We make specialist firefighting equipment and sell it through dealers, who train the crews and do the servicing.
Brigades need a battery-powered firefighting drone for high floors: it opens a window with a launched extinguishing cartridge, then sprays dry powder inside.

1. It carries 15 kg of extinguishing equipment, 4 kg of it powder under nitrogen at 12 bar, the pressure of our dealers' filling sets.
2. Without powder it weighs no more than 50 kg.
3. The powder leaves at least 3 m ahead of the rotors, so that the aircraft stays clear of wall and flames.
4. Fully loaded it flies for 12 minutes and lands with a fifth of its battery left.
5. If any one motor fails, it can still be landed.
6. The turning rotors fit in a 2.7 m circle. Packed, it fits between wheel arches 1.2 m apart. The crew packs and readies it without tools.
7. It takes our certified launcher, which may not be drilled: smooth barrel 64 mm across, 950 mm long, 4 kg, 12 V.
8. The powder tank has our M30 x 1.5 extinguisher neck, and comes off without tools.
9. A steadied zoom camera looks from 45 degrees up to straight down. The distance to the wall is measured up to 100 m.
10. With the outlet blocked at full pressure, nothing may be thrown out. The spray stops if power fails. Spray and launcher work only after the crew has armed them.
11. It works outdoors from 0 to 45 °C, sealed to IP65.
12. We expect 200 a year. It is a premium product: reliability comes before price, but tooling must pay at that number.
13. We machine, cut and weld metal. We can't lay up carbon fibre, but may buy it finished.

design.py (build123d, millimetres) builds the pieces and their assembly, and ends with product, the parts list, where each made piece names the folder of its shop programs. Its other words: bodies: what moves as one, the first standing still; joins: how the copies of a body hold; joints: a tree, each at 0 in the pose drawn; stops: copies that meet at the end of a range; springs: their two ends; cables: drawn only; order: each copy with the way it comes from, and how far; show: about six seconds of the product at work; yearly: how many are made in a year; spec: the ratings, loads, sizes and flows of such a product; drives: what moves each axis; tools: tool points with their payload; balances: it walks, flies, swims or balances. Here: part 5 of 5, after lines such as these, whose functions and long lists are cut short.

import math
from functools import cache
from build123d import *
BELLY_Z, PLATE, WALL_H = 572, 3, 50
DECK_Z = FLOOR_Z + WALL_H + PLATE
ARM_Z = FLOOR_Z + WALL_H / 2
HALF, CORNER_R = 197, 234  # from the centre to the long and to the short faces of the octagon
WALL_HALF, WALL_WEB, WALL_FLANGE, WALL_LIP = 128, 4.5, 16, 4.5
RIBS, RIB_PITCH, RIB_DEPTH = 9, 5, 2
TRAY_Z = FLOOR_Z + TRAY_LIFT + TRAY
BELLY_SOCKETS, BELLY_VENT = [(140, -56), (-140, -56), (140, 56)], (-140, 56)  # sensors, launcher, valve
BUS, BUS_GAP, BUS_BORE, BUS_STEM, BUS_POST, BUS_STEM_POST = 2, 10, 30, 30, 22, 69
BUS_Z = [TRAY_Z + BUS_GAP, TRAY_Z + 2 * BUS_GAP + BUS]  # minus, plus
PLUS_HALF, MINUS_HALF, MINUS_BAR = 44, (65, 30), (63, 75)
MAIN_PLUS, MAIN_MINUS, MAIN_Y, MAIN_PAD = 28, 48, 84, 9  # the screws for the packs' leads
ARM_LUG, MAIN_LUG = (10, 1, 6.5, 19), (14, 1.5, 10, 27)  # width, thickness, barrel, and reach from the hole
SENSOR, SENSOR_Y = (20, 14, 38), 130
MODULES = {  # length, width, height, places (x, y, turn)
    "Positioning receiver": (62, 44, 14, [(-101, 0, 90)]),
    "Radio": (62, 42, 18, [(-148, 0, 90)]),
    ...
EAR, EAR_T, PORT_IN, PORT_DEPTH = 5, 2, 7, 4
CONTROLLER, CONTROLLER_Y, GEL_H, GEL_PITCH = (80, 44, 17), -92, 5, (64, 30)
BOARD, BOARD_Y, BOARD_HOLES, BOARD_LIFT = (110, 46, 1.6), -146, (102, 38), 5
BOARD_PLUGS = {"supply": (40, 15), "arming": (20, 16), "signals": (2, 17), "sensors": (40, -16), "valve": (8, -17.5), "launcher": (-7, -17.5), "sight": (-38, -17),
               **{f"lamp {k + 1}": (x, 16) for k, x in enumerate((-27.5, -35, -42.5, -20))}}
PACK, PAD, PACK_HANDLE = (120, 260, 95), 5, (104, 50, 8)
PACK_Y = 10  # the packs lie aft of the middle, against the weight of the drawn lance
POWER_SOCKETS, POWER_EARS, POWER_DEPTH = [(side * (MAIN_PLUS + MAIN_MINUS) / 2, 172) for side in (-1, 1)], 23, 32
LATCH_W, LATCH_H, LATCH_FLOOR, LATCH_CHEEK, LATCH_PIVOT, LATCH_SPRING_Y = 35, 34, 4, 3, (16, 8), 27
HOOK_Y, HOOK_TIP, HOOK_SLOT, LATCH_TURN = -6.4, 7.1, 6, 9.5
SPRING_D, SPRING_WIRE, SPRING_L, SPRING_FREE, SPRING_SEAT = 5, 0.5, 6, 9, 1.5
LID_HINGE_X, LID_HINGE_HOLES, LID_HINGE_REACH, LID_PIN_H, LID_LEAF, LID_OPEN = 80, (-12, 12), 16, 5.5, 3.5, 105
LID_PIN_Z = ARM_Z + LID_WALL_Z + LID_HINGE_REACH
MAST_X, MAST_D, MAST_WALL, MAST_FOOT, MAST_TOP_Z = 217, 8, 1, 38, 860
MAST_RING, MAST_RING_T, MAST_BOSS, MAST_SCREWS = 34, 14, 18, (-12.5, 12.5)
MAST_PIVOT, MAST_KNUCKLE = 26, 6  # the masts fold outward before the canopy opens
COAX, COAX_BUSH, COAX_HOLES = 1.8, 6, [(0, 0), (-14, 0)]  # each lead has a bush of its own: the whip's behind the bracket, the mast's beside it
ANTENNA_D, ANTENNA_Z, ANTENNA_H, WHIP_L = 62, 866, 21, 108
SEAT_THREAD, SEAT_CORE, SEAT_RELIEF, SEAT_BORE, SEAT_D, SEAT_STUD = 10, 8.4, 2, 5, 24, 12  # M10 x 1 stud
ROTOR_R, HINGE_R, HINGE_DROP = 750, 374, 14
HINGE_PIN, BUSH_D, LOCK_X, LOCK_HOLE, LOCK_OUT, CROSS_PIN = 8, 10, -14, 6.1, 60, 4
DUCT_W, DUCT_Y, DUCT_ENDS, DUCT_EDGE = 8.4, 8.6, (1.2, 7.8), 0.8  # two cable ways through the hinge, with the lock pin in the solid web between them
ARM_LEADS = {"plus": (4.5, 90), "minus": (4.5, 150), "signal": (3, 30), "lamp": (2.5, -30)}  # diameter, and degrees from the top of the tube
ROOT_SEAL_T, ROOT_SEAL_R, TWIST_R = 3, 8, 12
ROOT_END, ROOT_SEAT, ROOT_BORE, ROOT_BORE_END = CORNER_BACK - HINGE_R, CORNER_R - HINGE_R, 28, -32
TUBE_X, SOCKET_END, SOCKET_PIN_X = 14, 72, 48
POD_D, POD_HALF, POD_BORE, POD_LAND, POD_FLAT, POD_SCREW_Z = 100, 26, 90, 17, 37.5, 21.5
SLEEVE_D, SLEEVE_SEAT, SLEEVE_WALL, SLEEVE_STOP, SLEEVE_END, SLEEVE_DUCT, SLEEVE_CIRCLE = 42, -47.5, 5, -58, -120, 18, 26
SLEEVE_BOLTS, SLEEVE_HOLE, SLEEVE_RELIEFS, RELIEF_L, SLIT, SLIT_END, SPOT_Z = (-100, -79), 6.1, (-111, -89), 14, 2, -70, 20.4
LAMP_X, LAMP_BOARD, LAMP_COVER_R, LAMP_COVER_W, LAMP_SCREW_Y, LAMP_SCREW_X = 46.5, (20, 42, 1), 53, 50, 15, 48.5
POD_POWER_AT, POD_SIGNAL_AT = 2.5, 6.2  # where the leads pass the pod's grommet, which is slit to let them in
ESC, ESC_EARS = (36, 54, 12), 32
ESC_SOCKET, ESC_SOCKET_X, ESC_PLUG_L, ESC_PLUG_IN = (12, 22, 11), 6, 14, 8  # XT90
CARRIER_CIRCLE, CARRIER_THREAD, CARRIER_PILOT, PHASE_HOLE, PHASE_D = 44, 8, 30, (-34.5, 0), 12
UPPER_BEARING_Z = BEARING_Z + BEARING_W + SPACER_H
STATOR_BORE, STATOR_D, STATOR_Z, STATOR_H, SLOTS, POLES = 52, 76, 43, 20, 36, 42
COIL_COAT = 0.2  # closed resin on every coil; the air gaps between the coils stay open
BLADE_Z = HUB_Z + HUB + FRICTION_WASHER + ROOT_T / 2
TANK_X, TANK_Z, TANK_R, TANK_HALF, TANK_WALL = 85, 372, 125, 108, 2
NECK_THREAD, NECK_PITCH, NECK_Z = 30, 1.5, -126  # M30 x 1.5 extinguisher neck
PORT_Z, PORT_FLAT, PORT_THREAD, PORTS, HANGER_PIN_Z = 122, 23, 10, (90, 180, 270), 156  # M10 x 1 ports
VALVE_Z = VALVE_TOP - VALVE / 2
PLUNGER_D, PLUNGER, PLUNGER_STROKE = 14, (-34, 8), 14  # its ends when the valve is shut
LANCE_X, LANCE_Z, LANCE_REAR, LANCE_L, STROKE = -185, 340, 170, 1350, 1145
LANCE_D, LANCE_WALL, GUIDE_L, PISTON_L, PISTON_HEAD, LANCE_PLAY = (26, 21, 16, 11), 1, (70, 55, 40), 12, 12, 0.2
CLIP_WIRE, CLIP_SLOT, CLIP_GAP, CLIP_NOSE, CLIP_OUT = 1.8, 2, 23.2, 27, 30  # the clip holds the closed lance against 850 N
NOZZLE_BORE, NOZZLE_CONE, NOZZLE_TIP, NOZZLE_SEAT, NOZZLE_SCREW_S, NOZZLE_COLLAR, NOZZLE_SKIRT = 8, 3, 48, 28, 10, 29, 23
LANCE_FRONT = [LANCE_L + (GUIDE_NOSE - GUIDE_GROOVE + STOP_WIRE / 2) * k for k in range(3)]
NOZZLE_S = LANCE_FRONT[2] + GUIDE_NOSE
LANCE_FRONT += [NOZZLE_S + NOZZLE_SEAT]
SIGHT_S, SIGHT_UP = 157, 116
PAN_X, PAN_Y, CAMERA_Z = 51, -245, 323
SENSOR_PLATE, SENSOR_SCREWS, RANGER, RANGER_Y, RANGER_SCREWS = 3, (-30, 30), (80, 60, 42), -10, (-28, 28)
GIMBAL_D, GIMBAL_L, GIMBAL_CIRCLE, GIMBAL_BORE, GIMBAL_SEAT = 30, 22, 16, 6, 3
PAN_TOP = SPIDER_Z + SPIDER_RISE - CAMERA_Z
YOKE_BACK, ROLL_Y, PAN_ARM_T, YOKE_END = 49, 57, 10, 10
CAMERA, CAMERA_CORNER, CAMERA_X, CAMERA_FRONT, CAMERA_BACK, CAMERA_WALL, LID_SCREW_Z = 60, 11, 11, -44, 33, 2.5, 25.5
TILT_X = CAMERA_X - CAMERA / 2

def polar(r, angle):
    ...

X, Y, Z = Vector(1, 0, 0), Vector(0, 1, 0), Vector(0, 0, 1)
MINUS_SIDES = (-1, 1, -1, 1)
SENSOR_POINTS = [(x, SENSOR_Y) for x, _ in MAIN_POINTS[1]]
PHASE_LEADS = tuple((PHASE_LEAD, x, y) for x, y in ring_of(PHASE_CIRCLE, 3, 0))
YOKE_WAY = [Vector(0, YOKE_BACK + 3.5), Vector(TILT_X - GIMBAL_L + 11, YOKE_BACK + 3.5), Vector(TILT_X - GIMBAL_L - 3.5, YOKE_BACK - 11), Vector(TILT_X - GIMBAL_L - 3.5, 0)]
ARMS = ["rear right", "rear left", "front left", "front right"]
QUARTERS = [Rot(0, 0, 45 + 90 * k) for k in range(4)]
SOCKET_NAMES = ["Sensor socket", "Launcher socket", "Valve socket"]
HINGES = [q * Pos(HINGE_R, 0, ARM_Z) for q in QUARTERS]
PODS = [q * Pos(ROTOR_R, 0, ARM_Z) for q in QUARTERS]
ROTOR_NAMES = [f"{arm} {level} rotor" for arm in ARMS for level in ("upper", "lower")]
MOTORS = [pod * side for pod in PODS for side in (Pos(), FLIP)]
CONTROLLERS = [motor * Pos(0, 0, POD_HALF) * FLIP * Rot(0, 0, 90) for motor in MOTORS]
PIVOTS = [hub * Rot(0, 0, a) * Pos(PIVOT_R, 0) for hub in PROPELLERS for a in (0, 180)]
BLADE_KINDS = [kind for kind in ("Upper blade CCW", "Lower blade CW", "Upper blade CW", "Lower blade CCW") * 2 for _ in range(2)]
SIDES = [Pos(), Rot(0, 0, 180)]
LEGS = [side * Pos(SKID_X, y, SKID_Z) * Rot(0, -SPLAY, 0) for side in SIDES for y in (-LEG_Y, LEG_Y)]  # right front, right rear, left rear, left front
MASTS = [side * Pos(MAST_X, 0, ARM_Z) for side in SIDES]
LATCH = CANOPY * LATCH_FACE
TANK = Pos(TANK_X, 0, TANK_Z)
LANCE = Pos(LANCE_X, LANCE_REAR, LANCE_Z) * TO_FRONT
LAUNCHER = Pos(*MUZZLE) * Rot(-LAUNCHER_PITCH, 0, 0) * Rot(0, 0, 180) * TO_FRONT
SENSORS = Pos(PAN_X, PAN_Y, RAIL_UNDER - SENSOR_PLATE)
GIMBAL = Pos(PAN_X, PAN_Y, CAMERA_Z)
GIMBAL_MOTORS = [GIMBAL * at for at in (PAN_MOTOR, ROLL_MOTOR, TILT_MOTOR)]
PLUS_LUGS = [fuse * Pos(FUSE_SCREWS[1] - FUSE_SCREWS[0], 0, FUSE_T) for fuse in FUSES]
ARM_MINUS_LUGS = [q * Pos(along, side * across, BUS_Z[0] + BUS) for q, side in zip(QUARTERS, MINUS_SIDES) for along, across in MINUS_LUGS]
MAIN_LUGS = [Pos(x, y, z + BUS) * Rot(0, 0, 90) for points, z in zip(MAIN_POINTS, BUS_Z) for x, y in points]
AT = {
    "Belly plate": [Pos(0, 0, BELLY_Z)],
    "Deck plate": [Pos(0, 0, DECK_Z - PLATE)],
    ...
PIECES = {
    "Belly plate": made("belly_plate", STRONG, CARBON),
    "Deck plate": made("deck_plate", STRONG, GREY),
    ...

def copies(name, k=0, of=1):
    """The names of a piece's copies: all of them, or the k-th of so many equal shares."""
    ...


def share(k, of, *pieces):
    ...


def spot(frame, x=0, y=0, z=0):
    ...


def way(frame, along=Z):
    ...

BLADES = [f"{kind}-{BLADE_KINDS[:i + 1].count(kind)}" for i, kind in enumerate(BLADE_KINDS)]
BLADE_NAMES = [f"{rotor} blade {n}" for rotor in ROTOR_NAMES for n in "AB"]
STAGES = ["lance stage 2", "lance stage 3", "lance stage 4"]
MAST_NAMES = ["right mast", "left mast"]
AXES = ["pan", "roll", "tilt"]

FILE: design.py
BODIES = {
    "frame": ["Belly plate-1"],
    **{f"{arm} arm": share(k, 4, "Hinge socket", "Hinge pin", "Arm tube", "Arm cross pin", "Pod sleeve", "Sleeve standoff", "Sleeve clamp screw", "Sleeve screw", "Pod housing", "Pod screw",
                           "Lamp board", "Lamp cover", "Lamp lens", "Lamp screw", "Motor plate", "Stator carrier", "Carrier screw, thread lock", "Speed controller", "Speed controller screw, thread lock",
                           "Controller plug", "Motor stator", "Bearing outer ring", "Pod cable bush", "Motor cable bush", "Pod side cover", "Hinge pin clip") for k, arm in enumerate(ARMS)},
    **{f"{arm} lock": copies("Arm lock pin", k, 4) for k, arm in enumerate(ARMS)},
    **{rotor: share(k, 8, "Rotor bell", "Motor magnet ring", "Motor shaft", "Bearing inner ring", "Bearing spacer", "Shaft washer", "Shaft screw, thread lock", "Propeller hub", "Hub screw, thread lock",
                    "Blade pivot screw", "Friction washer", "Propeller cap", "Blade nut washer", "Blade nut") for k, rotor in enumerate(ROTOR_NAMES)},
    **{name: [blade] for name, blade in zip(BLADE_NAMES, BLADES)},
    "canopy": share(0, 1, "Canopy", "Latch base", "Latch pin", "Latch spring", "Latch backing plate", "Latch screw", "Latch base screw", "Canopy hinge moving leaf", "Hinge backing plate",
                    "Moving leaf screw"),
    "latch": ["Latch rocker-1"],
    **{mast: share(k, 2, "Mast hinge knuckle", "Mast", "Antenna seat", "GNSS antenna") for k, mast in enumerate(MAST_NAMES)},
    "valve plunger": ["Powder valve plunger-1"],
    "lance clip": ["Lance clip-1"],
    **{stage: share(0, 1, f"Lance tube {d}", f"Lance piston {d}", f"Piston O-ring {d}", f"Lance wiper {d}", f"Lance brake sleeve {d}", f"Lance brake filter {d}", f"Lance buffer {d}",
                    *((f"Lance guide {d}", f"Lance stop ring {d}") if d > LANCE_D[3] else ("Lance nozzle", "Nozzle set screw, thread lock"))) for stage, d in zip(STAGES, LANCE_D[1:])},
    "pan": ["Pan arm-1", "Gimbal motor rotor-1", "Gimbal motor stator-2", *copies("Gimbal rotor screw", 0, 3), *copies("Gimbal stator screw", 1, 3)],
    "roll": ["Roll yoke-1", "Gimbal motor rotor-2", "Gimbal motor stator-3", *copies("Gimbal rotor screw", 1, 3), *copies("Gimbal stator screw", 2, 3)],
    "tilt": ["Gimbal motor rotor-3", *copies("Gimbal rotor screw", 2, 3),
             *share(0, 1, "Camera case", "Camera lid", "Camera window", "Camera side plug", "Zoom camera block", "Zoom block screw", "Camera lid screw")],
}


def joined(many, few, kind):
    """Joins each copy of the first piece to its own copy of the second."""
    first, second = copies(many), copies(few)
    return [[copy, second[i * len(second) // len(first)], kind] for i, copy in enumerate(first)]


JOINS = [
    *joined("Minus clinch nut", "Minus bus plate", "press"), *joined("Fuse clinch nut", "Plus bus plate", "press"),
    *[[nut, f"{pole} bus plate-1", "press"] for k, pole in enumerate(("Minus", "Plus")) for nut in copies("Main clinch nut", k, 2)],
    *joined("Gel damper", "Avionics tray", "glue"), *joined("Gel damper", "Flight controller", "glue"),
    *joined("Battery pad", "Deck plate", "glue"), *joined("Battery bumper", "Battery stop", "glue"), *joined("Canopy gasket", "Deck plate", "glue"),
    *joined("Power plug", "Power socket", "press"), *joined("Controller plug", "Speed controller", "press"),  # held by their sprung contacts, and pulled by hand
    *joined("Latch pin", "Latch base", "press"), *joined("Mast", "Mast hinge knuckle", "glue"), *joined("Antenna seat", "Mast", "glue"),
    *joined("Hinge root", "Corner block", "glue"), *joined("Root seal", "Hinge root", "press"), *joined("Hinge bush", "Hinge root", "press"), *joined("Hinge pin clip", "Hinge pin", "snap"),
    *joined("Arm tube", "Hinge socket", "glue"), *joined("Arm cross pin", "Hinge socket", "press"),
    *joined("Lamp lens", "Lamp cover", "glue"), *joined("Pod side cover", "Pod housing", "glue"),
    *joined("Pod cable bush", "Pod housing", "press"), *joined("Motor cable bush", "Motor plate", "press"), *joined("Wall cable bush", "Side wall", "press"),
    *joined("Mast cable bush", "Side wall", "press"),
    *joined("Motor stator", "Stator carrier", "glue"), *joined("Motor magnet ring", "Rotor bell", "glue"), *joined("Motor shaft", "Rotor bell", "press"),
    *joined("Bearing outer ring", "Stator carrier", "glue"), *joined("Bearing inner ring", "Motor shaft", "press"),
    *joined("Leg sleeve", "Leg flange", "weld"), *joined("Tee stub", "Tee barrel", "weld"),  # TIG fillets
    *joined("Upper leg", "Leg sleeve", "glue"), *joined("Leg cross pin", "Leg sleeve", "press"), *joined("Leg spigot", "Upper leg", "glue"),
    *joined("Lower leg", "Tee stub", "glue"), *joined("Tee barrel", "Skid", "glue"), *joined("Skid cap", "Skid", "press"), *joined("Rail clamp", "Upper leg", "clamp"),
    ["Tank shell-1", "Tank shell-2", "weld"], ["Tank backing ring-1", "Tank shell-1", "weld"], ["Tank head-1", "Tank shell-1", "weld"], ["Tank neck-1", "Tank shell-2", "weld"],  # MIG, all round
    *joined("Tank peg", "Tank head", "press"),
    *joined("Tank release pin", "Tank hanger", "snap"),  # a ball lock, worked by its button
    *joined("Outlet elbow", "Outlet union", "crimp"), *joined("Hose ferrule", "Outlet elbow", "crimp"),  # the union grips by a cutting ring under its nut
    *joined("Lance breech", "Lance tube 26", "glue"),
    *[[f"Lance guide {d}-1", f"Lance tube {d}-1", "glue"] for d in LANCE_D[:3]], *[[f"Lance piston {d}-1", f"Lance tube {d}-1", "glue"] for d in LANCE_D[1:]],
    *[[f"Lance brake {piece} {d}-1", f"Lance tube {d}-1", "glue"] for d in LANCE_D[1:] for piece in ("sleeve", "filter")],  # two-part polyurethane adhesive, on primer
    *[[f"Lance buffer {d}-1", f"Lance tube {d}-1", "press"] for d in LANCE_D[1:]], *joined("Lance ring", "Lance tube 26", "glue"),
    *[[f"Lance stop ring {d}-1", f"Lance guide {d}-1", "snap"] for d in LANCE_D[1:3]], *joined("Launcher strap", "Launcher", "clamp"),
    *joined("Camera window", "Camera case", "glue"), *joined("Camera side plug", "Camera case", "snap"),
]


def stowed(k):
    """Before an arm folds, its lock pin comes out and all four blades are laid back beside it."""
    pose = {f"{ARMS[k]} lock": LOCK_OUT}
    for level, sense in enumerate((1, -1)):
        rotor = ROTOR_NAMES[2 * k + level]
        pose |= {rotor: 30 if k % 2 == 0 else -30, f"{rotor} blade A": 88 * sense, f"{rotor} blade B": -88 * sense}
    return pose


JOINTS = [
    # The lock pins are held by their balls, and are loose only while their button is pressed
    *[{"name": f"{arm} lock", "type": "slide", "on": "frame", "moves": f"{arm} lock", "at": spot(HINGES[k], LOCK_X), "axis": [0, 0, 1], "range": [0, LOCK_OUT], "loose": True}
      for k, arm in enumerate(ARMS)],
    *[{"name": f"{arm} fold", "type": "hinge", "on": "frame", "moves": f"{arm} arm", "at": spot(HINGES[k], z=-HINGE_DROP), "axis": way(HINGES[k], Y), "range": [0, 90],
       "after": stowed(k), "holds_by": [f"Arm lock pin-{k + 1}", f"Hinge socket-{k + 1}"]} for k, arm in enumerate(ARMS)],
    *[{"name": rotor, "type": "hinge", "on": f"{ARMS[k // 2]} arm", "moves": rotor, "at": spot(MOTORS[k], z=UPPER_BEARING_Z), "axis": [0, 0, 1]} for k, rotor in enumerate(ROTOR_NAMES)],
    *[{"name": name, "type": "hinge", "on": ROTOR_NAMES[k // 2], "moves": name, "at": spot(PIVOTS[k], z=BLADE_Z), "axis": [0, 0, 1], "range": [-90, 90],
       "holds_by": [f"Friction washer-{2 * k + 1}", BLADES[k]]} for k, name in enumerate(BLADE_NAMES)],
    {"name": "canopy", "type": "hinge", "on": "frame", "moves": "canopy", "at": [0, HALF + LID_PIN_H, LID_PIN_Z], "axis": [-1, 0, 0], "range": [0, LID_OPEN],
     "after": {"latch": 9, **{f"{mast} fold": 90 for mast in MAST_NAMES}}, "holds_by": ["Canopy hinge fixed leaf-1", "Canopy hinge moving leaf-1"]},
    *[{"name": f"{mast} fold", "type": "hinge", "on": "frame", "moves": mast, "at": spot(MASTS[k], z=MAST_PIVOT), "axis": way(MASTS[k], Y), "range": [0, 90],
       "holds_by": [f"Mast hinge fork-{k + 1}", f"Mast hinge knuckle-{k + 1}"]} for k, mast in enumerate(MAST_NAMES)],
    {"name": "latch", "type": "hinge", "on": "canopy", "moves": "latch", "at": spot(LATCH, 0, *LATCH_PIVOT), "axis": [-1, 0, 0], "range": [0, LATCH_TURN]},
    {"name": "powder valve", "type": "slide", "on": "frame", "moves": "valve plunger", "at": spot(TANK, z=VALVE_Z), "axis": [-1, 0, 0], "range": [0, PLUNGER_STROKE]},
    # The lance is clipped shut, or drawn out by hand before take-off. Wherever a stage stands when the valve opens, the pressure that would drive it out
    #   also presses its brake sleeve against the tube round it, and locks it there; without pressure the sleeve lets go, and only the O-ring holds.
    {"name": "lance clip", "type": "slide", "on": "frame", "moves": "lance clip", "at": spot(AT["Lance clip"][0]), "axis": [0, 0, 1], "range": [0, CLIP_OUT], "loose": True},
    *[{"name": stage, "type": "slide", "on": (["frame"] + STAGES)[k], "moves": stage, "at": spot(LANCE, z=LANCE_FRONT[k]), "axis": [0, -1, 0], "range": [0, STROKE],
       "after": {"lance clip": CLIP_OUT}, "holds_by": [f"Piston O-ring {LANCE_D[k + 1]}-1", f"Lance tube {LANCE_D[k]}-1"]} for k, stage in enumerate(STAGES)],
    {"name": "gimbal pan", "type": "hinge", "on": "frame", "moves": "pan", "at": spot(GIMBAL_MOTORS[0], z=GIMBAL_L / 2), "axis": [0, 0, 1], "range": [-150, 150]},
    {"name": "gimbal roll", "type": "hinge", "on": "pan", "moves": "roll", "at": spot(GIMBAL_MOTORS[1], z=GIMBAL_L / 2), "axis": [0, 1, 0], "range": [-45, 45]},
    {"name": "gimbal tilt", "type": "hinge", "on": "roll", "moves": "tilt", "at": spot(GIMBAL_MOTORS[2], z=GIMBAL_L / 2), "axis": [-1, 0, 0], "range": [-110, 60]},
]

STOPS = [
    *[{"joint": f"{arm} fold", "at": angle, "between": [f"Hinge socket-{k + 1}", f"Hinge root-{k + 1}"]} for k, arm in enumerate(ARMS) for angle in (0, 90)],
    *[{"joint": stage, "at": STROKE, "between": [f"Lance buffer {LANCE_D[k + 1]}-1", f"Lance guide {LANCE_D[k]}-1"]} for k, stage in enumerate(STAGES)],
    *[{"joint": f"{mast} fold", "at": angle, "between": [f"Mast hinge knuckle-{k + 1}", f"Mast hinge fork-{k + 1}"]} for k, mast in enumerate(MAST_NAMES) for angle in (0, 90)],
    {"joint": "canopy", "at": LID_OPEN, "between": ["Canopy hinge moving leaf-1", "Canopy hinge fixed leaf-1"]},
    {"joint": "latch", "at": LATCH_TURN, "between": ["Latch rocker-1", "Latch base-1"]},
]

DRIVES = [
    # The rotors' speed is that without load, 4400 rpm; their peak torque takes 63 A.
    *[{"joint": rotor, "by": [f"Motor stator-{k + 1}", f"Motor magnet ring-{k + 1}"], "rated": 3.5, "peak": 6, "speed": 26400} for k, rotor in enumerate(ROTOR_NAMES)],
    *[{"joint": f"gimbal {axis}", "by": [f"Gimbal motor stator-{k + 1}", f"Gimbal motor rotor-{k + 1}"], "rated": 0.12, "peak": 0.25, "speed": 180} for k, axis in enumerate(AXES)],
    {"joint": "powder valve", "by": ["Powder valve body-1", "Powder valve plunger-1"], "rated": 15, "peak": 25, "speed": 200},
]


# ---- Cables
def cable(d, colour, *legs):
    """Each leg is a body, a frame, and points in that frame; a point may carry its direction as three more numbers."""
    through = [[body, spot(frame, *p[:3]), *([way(frame, p[3:])] if p[3:] else [])] for body, frame, *points in legs for p in points]
    return {"d": d, "finish": f"{colour} rubber", "through": through}


def inside(d, colour, first, *points):
    """A lead between the plates; under the deck it runs level."""
    ways = [(after[0] - before[0], after[1] - before[1], 0) for before, after in zip((first, *points), points[1:])]
    middle = [(*p, *along) if len(p) == 3 and p[2] >= OVER_Z else p for p, along in zip(points, ways)]
    return cable(d, colour, ("frame", Pos(), first, *middle, points[-1]))


def back(point):
    return *point[:3], *(-v for v in point[3:])


def module_port(name, side, across=0, k=0):
    length, _, height, _ = MODULES[name]
    return *spot(AT[name][k], side * (length / 2 - PORT_IN), -across, height - PORT_DEPTH), *Z


def lug_end(at, lug):
    return *spot(at, lug[3], 0, lug[2] / 2), *way(at, X)


def controller_port(side, row):
    return 29 * side, CONTROLLER_Y + 13 * row, TRAY_Z + GEL_H + 6, *Z


def board_plug(name):
    x, y = BOARD_PLUGS[name]
    return x, BOARD_Y + y, TRAY_Z + BOARD_LIFT + BOARD[2], *Z


def socket_tail(k):
    return *BELLY_SOCKETS[k], BELLY_Z + 10, *Z


OVER_Z, HIGH_Z = DECK_Z - PLATE - 6, DECK_Z - PLATE - 3.5  # two levels for the leads that cross the bus
LAMP_WAYS = [(20, -30), (-56, -30), (-58, -88), (30, -80)]


def along_arm(k, angle, y, z, high, close):
    """The way from the body through seal, root, hinge and tube into the pod: at y and z in the hinge, high above the cross pin, at close in the sleeve.
    In the tube the leads lie in two loose turns, which give 40 mm when the arm folds; it takes 30."""
    arm, sealed = f"{ARMS[k]} arm", polar(ROOT_SEAL_R, 90 - angle)
    start, end = SOCKET_PIN_X, ROTOR_R - HINGE_R + SLEEVE_END
    turns = [(start + (end - start) * i / 8, *polar(TWIST_R, 90 - angle - 90 * i)) for i in range(1, 8)]
    return [("frame", HINGES[k], (ROOT_END - 6, *sealed, *X), (ROOT_END + 10, *sealed, *X), (ROOT_BORE_END - 8, y, z, *X), (LOCK_X, y, z, *X)),
            (arm, HINGES[k], (TUBE_X + 2, y, z, *X), (SOCKET_PIN_X, y, high, *X), *turns),
            (arm, PODS[k], (SLEEVE_END, y, z, *X), (SLEEVE_BOLTS[1], y, close[1], *X), (SLEEVE_SEAT - 6, *close, *X), (-POD_FLAT, *close, *X))]


def arm_cables(k):
    arm, pod, quarter, out = f"{ARMS[k]} arm", PODS[k], QUARTERS[k], MINUS_SIDES[k]
    leads = []
    for side in (-1, 1):
        controller, near = CONTROLLERS[2 * k + (side < 0)], side == out
        plus = ("frame", Pos(), lug_end(PLUS_LUGS[2 * k + (side > 0)], ARM_LUG)), ("frame", quarter, (134, 10 * side, ARM_Z + 7))
        minus = (("frame", Pos(), lug_end(ARM_MINUS_LUGS[2 * k + near], ARM_LUG)),
                 ("frame", quarter, *([(82, 31 * out, ARM_Z + 3)] if near else []), (106, (20 if near else 12) * out, ARM_Z + 1), (134, (9 if near else 0) * out, ARM_Z - 3)))
        for pole, colour, start, z, sign in (("minus", "black", minus, -0.5, -1), ("plus", "red", plus, 4.1, 1)):
            d, angle = ARM_LEADS[pole]
            leads.append(cable(d, colour, *start, *along_arm(k, angle * side, DUCT_Y * side, z, 5.5 * sign, (POD_POWER_AT * side, POD_POWER_AT * sign)),
                               (arm, controller, (5 * sign, ESC_PLUG_L - ESC_SOCKET_X, ESC[2] + ESC_SOCKET[2] / 2, *-Y))))
        for d, x, y in PHASE_LEADS:
            x += PHASE_HOLE[0]
            leads.append(cable(d, "black", (arm, MOTORS[2 * k + (side < 0)], (-ESC[0] / 2, 2.2 * y, 17, *-X), (x, y, POD_HALF, *Z), (x, y, STATOR_Z - 3.5 - COIL_COAT, *Z))))
    side = 1 if k in (0, 3) else -1
    signal = ("frame", Pos(), controller_port(side, 1 if k < 2 else 0), *([(32 * side, -58, OVER_Z, *Y)] if k < 2 else [(42 * side, -84, OVER_Z - 2)]))
    plug = board_plug(f"lamp {k + 1}")
    lamp = ("frame", Pos(), plug, (plug[0], -114, OVER_Z, *Y), (*LAMP_WAYS[k], OVER_Z))
    d, angle = ARM_LEADS["signal"]
    leads.append(cable(d, "grey", signal, ("frame", quarter, (112, 4, OVER_Z), (150, 4, OVER_Z - 4, *X)), *along_arm(k, angle, 7.2, 8.2, 10, (POD_SIGNAL_AT, 0)),
                       (arm, pod, (-5, 15, POD_HALF - ESC[2], 1, 0, 1))))
    d, angle = ARM_LEADS["lamp"]
    leads.append(cable(d, "grey", lamp, ("frame", quarter, (118, -4, OVER_Z), (150, -4, OVER_Z - 4, *X)), *along_arm(k, angle, -7.2, 8.2, 10, (-POD_SIGNAL_AT, 0)),
                       (arm, pod, (20, 0, 0, *X), (LAMP_X, 0, 0, *X))))
    leads.append(cable(3, "grey", (arm, pod, (ESC[0] / 2, 12, 20, *X), (32, 12, 4, *-Z), (32, 12, -4, *-Z), (ESC[0] / 2, 12, -20, *-X))))
    return leads


def power_cables():
    """Each pack has its own pair from the socket to the bus plates, with plus through its current sensor. The fuse block's outlets are two-core leads."""
    socket_y, leads = POWER_SOCKETS[0][1], []
    for lug, colour in zip(MAIN_LUGS, ("black", "black", "red", "red")):
        x, _, z, *_ = end = lug_end(lug, MAIN_LUG)
        leads += [inside(10, colour, (x, PACK_Y + PACK[1] / 2, DECK_Z + 68, *Y), (x, socket_y, DECK_Z + 32, *-Z)), inside(10, colour, (x, socket_y - 8, z, *-Y), back(end))]
    length, _, _, [(_, y, _)] = MODULES["Fuse block"]
    inlet = y - length / 2, BUS_Z[0] + BUS / 2, *Y
    return leads + [
        inside(3, "black", (-6, MINUS_BAR[1], *inlet[1:]), (-6, *inlet)),
        inside(3, "red", (6, MAIN_Y - 6, BUS_Z[1], 0, 1, -1), (6, *inlet)),
        inside(3, "red", module_port("Fuse block", 1, 4), (14, 118, HIGH_Z), (50, 104, HIGH_Z), (100, 62, HIGH_Z), (138, 31, HIGH_Z), back(module_port("Converter 12 V", 1))),
        inside(3, "red", module_port("Fuse block", -1, 4), (16, 110, HIGH_Z), (48, 98, HIGH_Z), (86, 58, OVER_Z), back(module_port("Converter 5 V", 1))),
        inside(3, "red", module_port("Fuse block", -1, -4), (8, 100, HIGH_Z), (46, 88, HIGH_Z), (78, 40, HIGH_Z), (92, -5, OVER_Z - 2), back(module_port("Converter 5 V", 1, k=1))),
        inside(3, "red", module_port("Fuse block", 1, -4), (-14, 118, HIGH_Z), (-50, 104, HIGH_Z), (-100, 62, HIGH_Z), (-136, 33, HIGH_Z), back(module_port("Radio", 1)))]


def avionics_cables():
    high, low, front = HIGH_Z, OVER_Z - 5, BOARD_Y - 8
    leads = [
        inside(4, "red", module_port("Converter 12 V", -1), (146, -42, high), (122, -100, high), (60, -130, low + 3), back(board_plug("supply"))),
        inside(3, "red", module_port("Converter 5 V", -1), (104, 4, low), (108, -40, high), (70, -92, high), (42, -104, low), back(controller_port(1, -1))),
        inside(3, "red", module_port("Converter 5 V", -1, k=1), (88, -56, OVER_Z), (66, -86, OVER_Z), (42, -100, low), back(controller_port(1, -1))),
        inside(3, "grey", module_port("Positioning receiver", -1), (-90, -38, OVER_Z), (-62, -72, high), (-42, -88, low), back(controller_port(-1, 0))),
        inside(3, "grey", module_port("Radio", -1, 12), (-124, -34, high), (-70, -92, high), (-42, -104, low), back(controller_port(-1, -1))),
        inside(3, "grey", controller_port(1, -1), (16, -117, low), back(board_plug("signals"))),
        inside(3, "red", (0, HALF - RIB_DEPTH - 22, ARM_Z, *-Y), (0, 132, high, *-Y), (0, 0, high), (16, -112, high), back(board_plug("arming"))),
        inside(5, "black", board_plug("sensors"), (60, front, low), (122, -108, low + 3), (138, -72, low), back(socket_tail(0))),
        inside(4, "black", board_plug("launcher"), (-26, front + 4, high), (-120, -110, high), (-140, -74, low), back(socket_tail(1))),
        inside(3, "red", board_plug("sight"), (-54, front, low), (-124, -112, low), (-142, -70, low - 6), back(socket_tail(1))),
        inside(4, "black", board_plug("valve"), (28, front, high), (130, -112, high), (176, -20, high - 4), (152, 44, low), back(socket_tail(2))),
        inside(3, "grey", socket_tail(0), (126, -56, low), (60, -56, high), (-60, -52, high), (-134, -34, high), back(module_port("Radio", -1))),
        inside(3, "grey", socket_tail(1), (-148, -48, low), back(module_port("Radio", -1, -12)))]
    for side, (x, y) in zip((-1, 1), SENSOR_POINTS):
        leads.append(inside(2.5, "grey", (x - side * SENSOR[0] / 2, y, OVER_Z, -side, 0, 0), (10 * side, 116, OVER_Z, *-Y), (10 * side, 0, OVER_Z), (24 * side, -62, OVER_Z),
                            back(controller_port(side, 1))))
    wall = HALF - WALL_WEB - MAST_X
    for k, mast in enumerate(MAST_NAMES):
        def from_module(name, y):
            x, port_y, *_ = start = module_port(name, 1, 10 - 20 * k)
            if k:
                return start, (x - 8, port_y - 4, low), (-176, 4 - y, low - 4)
            return start, (x + 8, port_y + 6, low), (-60, 44 + y, high), (60, 44 + y, high), (160, 4 + y, low)
        y = -COAX_HOLES[1][0]
        leads.append(cable(COAX, "black", ("frame", Pos(), *from_module("Positioning receiver", y)),
                           ("frame", MASTS[k], (wall - 4, y, 0, *X), (wall + 6, y, 0, *X), (-4, y + 3, 10), (0, y, MAST_PIVOT - 2)),
                           (mast, MASTS[k], (0, 7, MAST_FOOT - 6, *Z - Y), (0, 1.5, MAST_FOOT - 0.5, *Z - Y), (0, 0, MAST_FOOT + 5, *Z), (0, 0, ANTENNA_Z - ARM_Z + SEAT_STUD + 2, *Z))))
        leads.append(cable(COAX, "black", ("frame", Pos(), *from_module("Radio", 0)), ("frame", MASTS[k], (wall - 4, 0, 0, *X), (-6, 0, 0, *X), (0, 0, -6, *-Z), (0, 0, 7 - MAST_BOSS, *-Z))))
    return leads


def payload_cables():
    """From the belly's plugs to sensors, launcher and valve; the gimbal's four-core lead (12 V pair, data pair) goes from driver to driver through the three hollow shafts."""
    plugs = [(x, y, BELLY_Z - 20, *-Z) for x, y in BELLY_SOCKETS]
    top, rear = PAN_TOP - GIMBAL_L, ROLL_Y + GIMBAL_L + PAN_ARM_T
    ranger_back, slant = RANGER_Y + RANGER[1] / 2, (YOKE_WAY[2] - YOKE_WAY[1]).normalized()
    return [
        cable(5, "black", ("frame", Pos(), plugs[0], (125, -90, 515), (PAN_X + 20, -165, 480)), ("frame", SENSORS, (0, ranger_back, 25, *-Y))),
        cable(3, "black", ("frame", SENSORS, (0, ranger_back, 14, *Y), (5, 42, 6, *-Z), (9, 33, -2, *-Y), (11, 12, -2, *-Y), (*polar(6, 30), -2, *polar(-1, 30), 0)),
              ("frame", GIMBAL_MOTORS[0], (0, 0, 0, *Z), (0, 2.5, 5))),
        cable(3, "black", ("frame", GIMBAL_MOTORS[0], (0, 2.5, 8), (0, 0, 15, *Z)),
              ("pan", GIMBAL, (0, 0, top - 6, *-Z), (0, 8, top - 14, *Y), (0, rear - 18, top - 14, *Y), (0, rear + 3, top - 42), (0, rear + 6, 10, *-Z), (0, rear - 3, 0, *-Y)),
              ("pan", GIMBAL_MOTORS[1], (0, 2.5, 5))),
        cable(3, "black", ("pan", GIMBAL_MOTORS[1], (0, 2.5, 8), (0, 0, 15, *Z)),
              ("roll", GIMBAL, (0, ROLL_Y + 2, 0, *-Y), (-6, YOKE_WAY[0].Y, 0, *-X), (*YOKE_WAY[1] + X * 3, *-X), (*YOKE_WAY[1] + slant * 3, *slant),
               (*YOKE_WAY[2] - slant * 3, *slant), (*YOKE_WAY[2] - Y * 3, *-Y), (*YOKE_WAY[3] + Y * 6, *-Y)),
              ("roll", GIMBAL_MOTORS[2], (0, 0, 1, *Z), (0, 2.5, 6))),
        cable(3, "black", ("roll", GIMBAL_MOTORS[2], (0, 2.5, 9), (0, 0, 15, *Z)), ("tilt", GIMBAL, (TILT_X, 0, 0, *X), (CAMERA_X - 21, 0, 0, *X))),
        cable(4, "black", ("frame", Pos(), plugs[1], (-125, -85, 520)), ("frame", LAUNCHER, (0, SIGHT_UP, SIGHT_S + 165, *-Z), (0, SIGHT_UP, SIGHT_S + 125, *-Z))),
        cable(4, "black", ("frame", Pos(), plugs[2], (120, 105, 500)),
              ("frame", TANK, (8, TANK_R + 4, 45, *-Z), (8, TANK_R + 3, -50, *-Z), (6, 85, -110), (2, 48, -148), (-34, 38, VALVE_Z + 4), (-55, 17, VALVE_Z + 4, *-Y)))]


CABLES = [*[lead for k in range(4) for lead in arm_cables(k)], *power_cables(), *avionics_cables(), *payload_cables()]


# ---- Order of assembly
def put(name, k=0, of=1, along=Z, travel=30):
    """Steps that put copies in place, each coming from along in its own coordinates."""
    steps = {}
    for copy in copies(name, k, of):
        steps.setdefault(tuple(way(AT[name][int(copy.rpartition("-")[2]) - 1], along)), []).append(copy)
    return [{"put": names, "from": list(direction), "travel": travel} for direction, names in steps.items()]


def first(*names):
    return [{"put": list(names)}]


def bring(names, frame=Pos(), along=Z, travel=60):
    return [{"put": names if isinstance(names, list) else [names], "from": way(frame, along), "travel": travel}]


def group(name, *steps):
    return [{"group": name, "steps": [step for some in steps for step in some]}]


def motor_steps(k):
    at, n = MOTORS[k], k + 1
    return [
        *group(f"bell {n}", first(f"Rotor bell-{n}"), put("Motor magnet ring", k, 8, -Z, 40), put("Motor shaft", k, 8, Z, 60), put("Bearing spacer", 2 * k + 1, 16, -Z, 50)),
        *group(f"motor {n}", first(f"Stator carrier-{n}"), bring(share(2 * k, 16, "Bearing outer ring", "Bearing inner ring"), at, -Z, 20), put("Bearing spacer", 2 * k, 16, Z, 40),
               bring(share(2 * k + 1, 16, "Bearing outer ring", "Bearing inner ring"), at, Z, 20), put("Motor stator", k, 8), bring(f"@bell {n}", at), put("Shaft washer", k, 8),
               put("Shaft screw, thread lock", k, 8), put("Motor plate", k, 8, -Z), put("Carrier screw, thread lock", k, 8), put("Motor cable bush", k, 8),
               put("Speed controller", k, 8), put("Speed controller screw, thread lock", k, 8), put("Controller plug", k, 8, Y, 15))]


def arm_steps(k):
    at, n = PODS[k], k + 1
    return [
        *motor_steps(2 * k), *motor_steps(2 * k + 1),
        *group(f"arm {n}", first(f"Pod housing-{n}"), put("Pod sleeve", k, 4, -X), put("Sleeve screw", k, 4, Z, 90), put("Pod cable bush", k, 4, Z, 25),
               put("Lamp board", k, 4), put("Lamp cover", k, 4, X),
               put("Lamp screw", k, 4), put("Lamp lens", k, 4), put("Arm tube", k, 4, -X, 80), put("Sleeve standoff", k, 4, Z, 50), put("Sleeve clamp screw", k, 4),
               put("Hinge socket", k, 4, -X, 80), put("Arm cross pin", k, 4, Z, 50), bring(f"@motor {2 * n - 1}", at, Z), bring(f"@motor {2 * n}", at, -Z), put("Pod screw", k, 4),
               put("Pod side cover", k, 4, Y)),
        *bring(f"@arm {n}", at, X), *put("Hinge pin", k, 4, Z, 55), *put("Hinge pin clip", k, 4, -X, 15), *put("Arm lock pin", k, 4, Z, LOCK_OUT)]


def propeller_steps(k):
    at, n = MOTORS[k], k + 1
    washers = copies("Friction washer", k, 8)
    return [
        *group(f"propeller {n}", first(f"Propeller hub-{n}"), put("Blade pivot screw", k, 8), bring(washers[::2], at), bring(BLADES[2 * k:2 * k + 2], at), bring(washers[1::2], at),
               put("Propeller cap", k, 8), put("Blade nut washer", k, 8), put("Blade nut", k, 8)),
        *bring(f"@propeller {n}", at), *put("Hub screw, thread lock", k, 8)]


def leg_steps(k):
    n = k + 1
    return [
        *group(f"leg {n}", first(f"Leg flange-{n}"), put("Leg sleeve", k, 4, -Z), put("Upper leg", k, 4, -Z, 80), put("Leg cross pin", k, 4, Z, 45), put("Rail clamp", k, 4, -Z, 70),
               put("Rail clamp screw", k, 4), put("Leg spigot", k, 4, -Z, 50)),
        *bring(f"@leg {n}", along=-Z), *put("Leg flange screw", k, 4), *put("Leg flange bolt", k, 4), *put("Leg flange nut", k, 4),
        *group(f"tee {n}", first(f"Tee barrel-{n}"), put("Tee stub", k, 4))]


def skid_steps(k):
    n = k + 1
    return [
        *group(f"skid {n}", first(f"Skid-{n}"), bring(f"@tee {2 * n - 1}", SIDES[k], -Y, 230), bring(f"@tee {2 * n}", SIDES[k], Y, 230), put("Lower leg", k, 2, Z, 50), put("Skid cap", k, 2, Z, 50),
               put("Lance collar", along=-Z, travel=50) if k else []),
        *bring(f"@skid {n}", LEGS[2 * k], -Z), *put("Leg thumb screw", k, 2)]


def gimbal_motor(k, along):
    return bring(share(k, 3, "Gimbal motor stator", "Gimbal motor rotor"), GIMBAL_MOTORS[k], along, 30)


ORDER = [
    *first("Belly plate-1"), *put("Corner block"), *put("Belly corner screw, thread lock"), *put("Front wall"),
    *group("rear wall", first("Rear wall-1"), put("Arming switch"), put("Arming switch nut")), *bring("@rear wall"),
    *[step for k in range(2) for step in group(f"side wall {k + 1}", first(f"Side wall-{k + 1}"), put("Wall cable bush", k, 2), put("Mast cable bush", k, 2), put("Mast bracket", k, 2, X),
                                               put("Mast bracket screw", k, 2)) + bring(f"@side wall {k + 1}")],
    *put("Wall screw", 0, 2),
    *[step for k in range(4) for step in group(f"root {k + 1}", first(f"Hinge root-{k + 1}"), put("Hinge bush", k, 4), put("Root seal", k, 4, -Z))
      + bring(f"@root {k + 1}", HINGES[k], X)],
    *put("Root key screw, thread lock", 0, 2), *put("Tank hanger", along=-Z), *put("Hanger screw, thread lock"), *[step for name in SOCKET_NAMES for step in put(name)],
    *put("Belly vent"), *put("Belly socket nut"),
    *[step for k in range(4) for step in leg_steps(k)],
    *group("minus plate", first("Minus bus plate-1"), put("Minus clinch nut"), put("Main clinch nut", 0, 2)),
    *group("plus plate", first("Plus bus plate-1"), put("Fuse clinch nut"), put("Main clinch nut", 1, 2)),
    *group("tray", first("Avionics tray-1"), *[put(name) for name in MODULES], put("Current sensor"), put("Module screw, thread lock"), put("Bus post", 0, 2), bring("@minus plate"),
           put("Bus post", 1, 2), bring("@plus plate"), put("Bus screw"), put("Fuse post"), put("Arm fuse"), put("Fuse screw", 0, 2), put("Gel damper"), put("Flight controller"),
           put("Board post"), put("Payload board"), put("Board screw")),
    *put("Tray sleeve", travel=60), *bring("@tray"), *put("Deck spacer", travel=60), *put("Belly spacer screw"),
    *skid_steps(0), *skid_steps(1), *put("Payload rail", 0, 2, -Y), *put("Payload rail", 1, 2, Y), *put("Rail screw"),
    *[step for k in range(4) for step in arm_steps(k)],
    *put("Minus lug", travel=40), *put("Minus lug screw", travel=40), *put("Plus lug"), *put("Fuse screw", 1, 2),
    *put("Deck plate"), *put("Wall screw", 1, 2), *put("Deck corner screw, thread lock"), *put("Root key screw, thread lock", 1, 2), *put("Deck spacer screw, thread lock"),
    *put("Power socket", travel=40), *put("Power socket screw, thread lock"), *put("Main lug", travel=40), *put("Main lug screw", travel=40),
    *put("Battery stop"), *put("Battery stop screw, thread lock"), *put("Battery bumper"), *put("Battery pad"), *put("Canopy gasket"),
    *put("Battery", 0, 2, travel=60), *put("Battery", 1, 2, travel=110), {"put": copies("Battery strap"), "in_place": "threaded"}, *put("Power plug"),

    *group("canopy", first("Canopy-1"), put("Latch backing plate", along=-Z), put("Latch screw"), put("Latch base"), put("Latch base screw"), put("Hinge backing plate", along=-Z),
           *[bring(share(k, 2, "Canopy hinge fixed leaf", "Canopy hinge moving leaf"), along=Y) for k in range(2)], put("Moving leaf screw")),
    *bring("@canopy", travel=130), *put("Fixed leaf screw"), *put("Latch spring"), *put("Latch rocker"), *put("Latch pin", travel=45),
    *[step for k in range(2) for step in bring(share(k, 2, "Mast hinge fork", "Mast hinge knuckle"))], *put("Mast set screw, thread lock"), *put("Mast"), *put("Antenna seat"), *put("GNSS antenna"), *put("Radio whip"),
    *group("cradle", first("Cradle plate-1"), put("Launcher saddle", along=-X), put("Saddle thumb screw", 0, 4), put("Saddle thumb screw", 2, 4), put("Cradle plate", 1, 2, X),
           put("Saddle thumb screw", 1, 4), put("Saddle thumb screw", 3, 4)),
    *bring("@cradle", along=-Z), *put("Cradle screw, thread lock"),
    *bring(share(0, 1, "Launcher", "Launcher muzzle cap", "Sight lens"), LAUNCHER, -Y, 200), *put("Launcher strap", along=-Y, travel=50), *put("Strap screw"),
    *group("tank", first("Tank shell-1"), put("Tank head"), put("Tank backing ring", along=-Z), put("Tank shell", 1, 2), put("Tank neck", along=-Z), put("Tank peg"),
           put("Pressure gauge"), put("Relief valve"), put("Filling valve"),
           put("Neck O-ring", along=-Z), put("Valve adapter", along=-Z), bring(share(0, 1, "Powder valve body", "Powder valve plunger"), along=-Z), put("Outlet union", along=-Z),
           put("Outlet elbow", along=-Z)),
    *bring("@tank", along=-Z, travel=560), *put("Tank release pin", travel=40),
    *put("Lance bracket", along=-Z), *put("Lance knob"),
    *[step for d in LANCE_D[1:] for step in group(f"stage {d}", first(f"Lance tube {d}-1"), put(f"Lance buffer {d}", along=-Z, travel=125), [{"put": copies(f"Lance brake filter {d}"), "in_place": "wound"}],
                                               put(f"Lance brake sleeve {d}", along=-Z, travel=125), put(f"Lance piston {d}", along=-Z, travel=50),
                                               put(f"Piston O-ring {d}", along=-Z), put(f"Lance wiper {d}", along=-Z), put(f"Lance guide {d}", travel=80) if d > LANCE_D[3] else [])],
    *group("breech plug", first("Breech plug-1"), put("Breech O-ring")),
    *group("lance", first("Lance tube 26-1"), put("Lance guide 26", travel=80), put("Lance ring", 1, 2, -Z, 330), put("Lance ring", 0, 2, -Z, 110), put("Lance breech", along=-Z, travel=40),
           *[bring(f"@stage {d}", LANCE, -Z, LANCE_L + 100) + (put(f"Lance stop ring {d}") if d > LANCE_D[3] else []) for d in LANCE_D[1:]],
           put("Lance nozzle", travel=60), put("Nozzle set screw, thread lock"), put("Lance clip", along=Y, travel=CLIP_OUT), bring("@breech plug", LANCE, -Z, 30)),
    *bring("@lance", LANCE, Z, 400), *put("Lance thumb screw"),
    *put("Hose swivel", along=-Z), *put("Hose ferrule"), {"put": copies("Powder hose"), "in_place": "threaded"},  # the hose comes with its ends on, and is bent into place
    *group("zoom", first("Camera lid-1"), put("Zoom camera block"), put("Zoom block screw")),
    *group("camera", first("Camera case-1"), gimbal_motor(2, -Z), put("Gimbal rotor screw", 2, 3, Z, 70), put("Camera side plug"), put("Camera window"), bring("@zoom", along=Y, travel=90),
           put("Camera lid screw")),
    *group("gimbal", first("Damper plate-1"), gimbal_motor(0, Z), put("Gimbal stator screw", 0, 3), put("Pan arm", along=-Z), put("Gimbal rotor screw", 0, 3), gimbal_motor(1, Z),
           put("Gimbal stator screw", 1, 3), put("Roll yoke", along=-Y), put("Gimbal rotor screw", 1, 3), put("Gimbal damper"), put("Damper screw, thread lock", 0, 2), bring("@camera", along=X, travel=90),
           put("Gimbal stator screw", 2, 3)),
    *group("sensors", first("Sensor plate-1"), bring(share(0, 1, "Ranging head", "Ranging lens", "Laser window")), put("Ranging head screw"), bring("@gimbal", along=-Z), put("Damper screw, thread lock", 1, 2)),
    *bring("@sensors", along=-Y, travel=100), *put("Sensor plate screw, thread lock"),
    *[step for k in range(8) for step in propeller_steps(k)],
]


def spinning(turns):
    """The rotors of a pod turn against each other, and so do neighbouring ones."""
    return {rotor: 360 * turns * (1 if "CCW" in BLADE_KINDS[2 * k] else -1) for k, rotor in enumerate(ROTOR_NAMES)}


STOWED = {joint: angle + spinning(12).get(joint, 0) for k in range(4) for joint, angle in stowed(k).items()}
SHOW = [
    {"move": {"lance clip": CLIP_OUT}, "seconds": 0.2},
    {"move": {stage: STROKE for stage in STAGES}, "seconds": 0.8},
    {"move": {**spinning(3), "gimbal pan": 50, "gimbal tilt": -70, "gimbal roll": 30}, "seconds": 1, "steady": True},
    {"move": {**spinning(6), "gimbal pan": -30, "gimbal tilt": 20, "gimbal roll": -30}, "seconds": 1, "steady": True},
    {"move": {**spinning(9), "gimbal pan": 0, "gimbal tilt": 0, "gimbal roll": 0, "powder valve": PLUNGER_STROKE}, "seconds": 1, "steady": True},
    {"move": {**spinning(12), "powder valve": 0}, "seconds": 1, "steady": True},
    {"move": {stage: 0 for stage in STAGES}, "seconds": 0.6},
    {"move": {"lance clip": 0}, "seconds": 0.2},
    {"move": {joint: angle for joint, angle in STOWED.items() if "rotor" in joint}, "seconds": 0.6},
    {"move": {f"{arm} lock": LOCK_OUT for arm in ARMS}, "seconds": 0.3},
    {"move": {f"{arm} fold": 90 for arm in ARMS}, "seconds": 1},
]

product = {
    "name": "Coaxial eight-rotor firefighting drone",
    "yearly": 200,
    "balances": True,
    "pieces": PIECES,
    "bodies": BODIES,
    "joins": JOINS,
    "joints": JOINTS,
    "stops": STOPS,
    "drives": DRIVES,
    "springs": [{"copy": "Latch spring-1", "from": ["canopy", spot(AT["Latch spring"][0])], "to": ["latch", spot(AT["Latch spring"][0], z=SPRING_L)]}],
    # The 15 kg are tank, lance and launcher, 11 kg as drawn, and 4 kg of powder; they hang on hanger, legs and rails, not on one point
    "tools": [{"on": "Tank hanger-1", "at": spot(TANK, z=HANGER_PIN_Z), "payload_kg": 15}],
    # 45.6 V, 170 A in hover and 520 A for seconds: two 12S packs in parallel, each with a slow 200 A fuse, a 300 A anti-spark plug, a 400 A current sensor and
    #   25 mm2 leads to the copper bus plates; each takes 260 A at the peak, and either can carry the hover alone.
    #   Each of the 8 motors has its own 70 A fuse on the bus and its own 80 A controller in the pod: a 6 mm2 pair with lugs at the bus (plus M5, minus M4) and a keyed
    #   plug at the controller, three phase leads, and CAN from the flight controller. The motors are sensorless and brake electrically; they have no encoder or brake lead.
    #   The fuse block, soldered to the plates by 30 mm leads before they are fitted, feeds the three converters and, by itself, the radio (2 A).
    # 5 V, 2 x 5 A: two converters, each with its own lead to the flight controller, which feeds the receiver and reads the current sensors.
    # 12 V, 10 A: one converter, to the payload board, where each branch has a fuse and a kind of plug of its own: ranging head, camera and the three gimbal
    #   motors with their own drivers and encoders (2 A, front right belly plug); the sight (0.3 A); the four lamps (Q3, 0.1 A); and, only through the arming key switch,
    #   the powder valve (Q1, 1.5 A, rear belly plug) and the launcher (Q4 in its plus and Q2 in its minus, 2 A, front left belly plug). Gate drivers take the
    #   flight controller's 3.3 V outputs; pull-downs keep all off after a reset. Without power the valve shuts.
    # Data: the front belly plugs carry the camera's and the sight's video to the radio, which also passes on range and gimbal commands.
    # Coaxial leads join the receiver to the two GNSS antennas and the radio to the two whips.
    # Stop: the guarded motor stop on the remote control shuts all controllers down over CAN; pulling the two battery plugs cuts everything.
    # Flight controller settings: if a motor fails, the opposite arm's motor that turns against it is stopped; if a current sensor shows one pack gone, climbing is barred.
    # Signal, lamp and supply leads of the modules are sheathed cables of two or more cores. Their small plugs are not drawn, nor the braided sleeve round the three leads
    #   in each way through an arm's hinge
    "cables": CABLES,
    "order": ORDER,
    "show": SHOW,
    "spec": {"grams": 50000, "volts": 45.6, "watts": 7700, "ip": 65, "use": "outdoor", "celsius": [0, 45], "rpm": 2600,
             "flows": [{"of": "nitrogen with dry powder", "bar": 12, "in": spot(TANK, z=NECK_Z + 15), "out": spot(LANCE, z=NOZZLE_S + NOZZLE_TIP - 5), "open": {"powder valve": PLUNGER_STROKE}, "shut": {"powder valve": 0},
                        "bore": 8}],
             "loads": [{"in": "Tank shell-1", "bar": 12}, {"on": "Pod housing-1", "newtons": 250, "way": [0, 0, 1], "at": spot(PODS[0])}]},
}
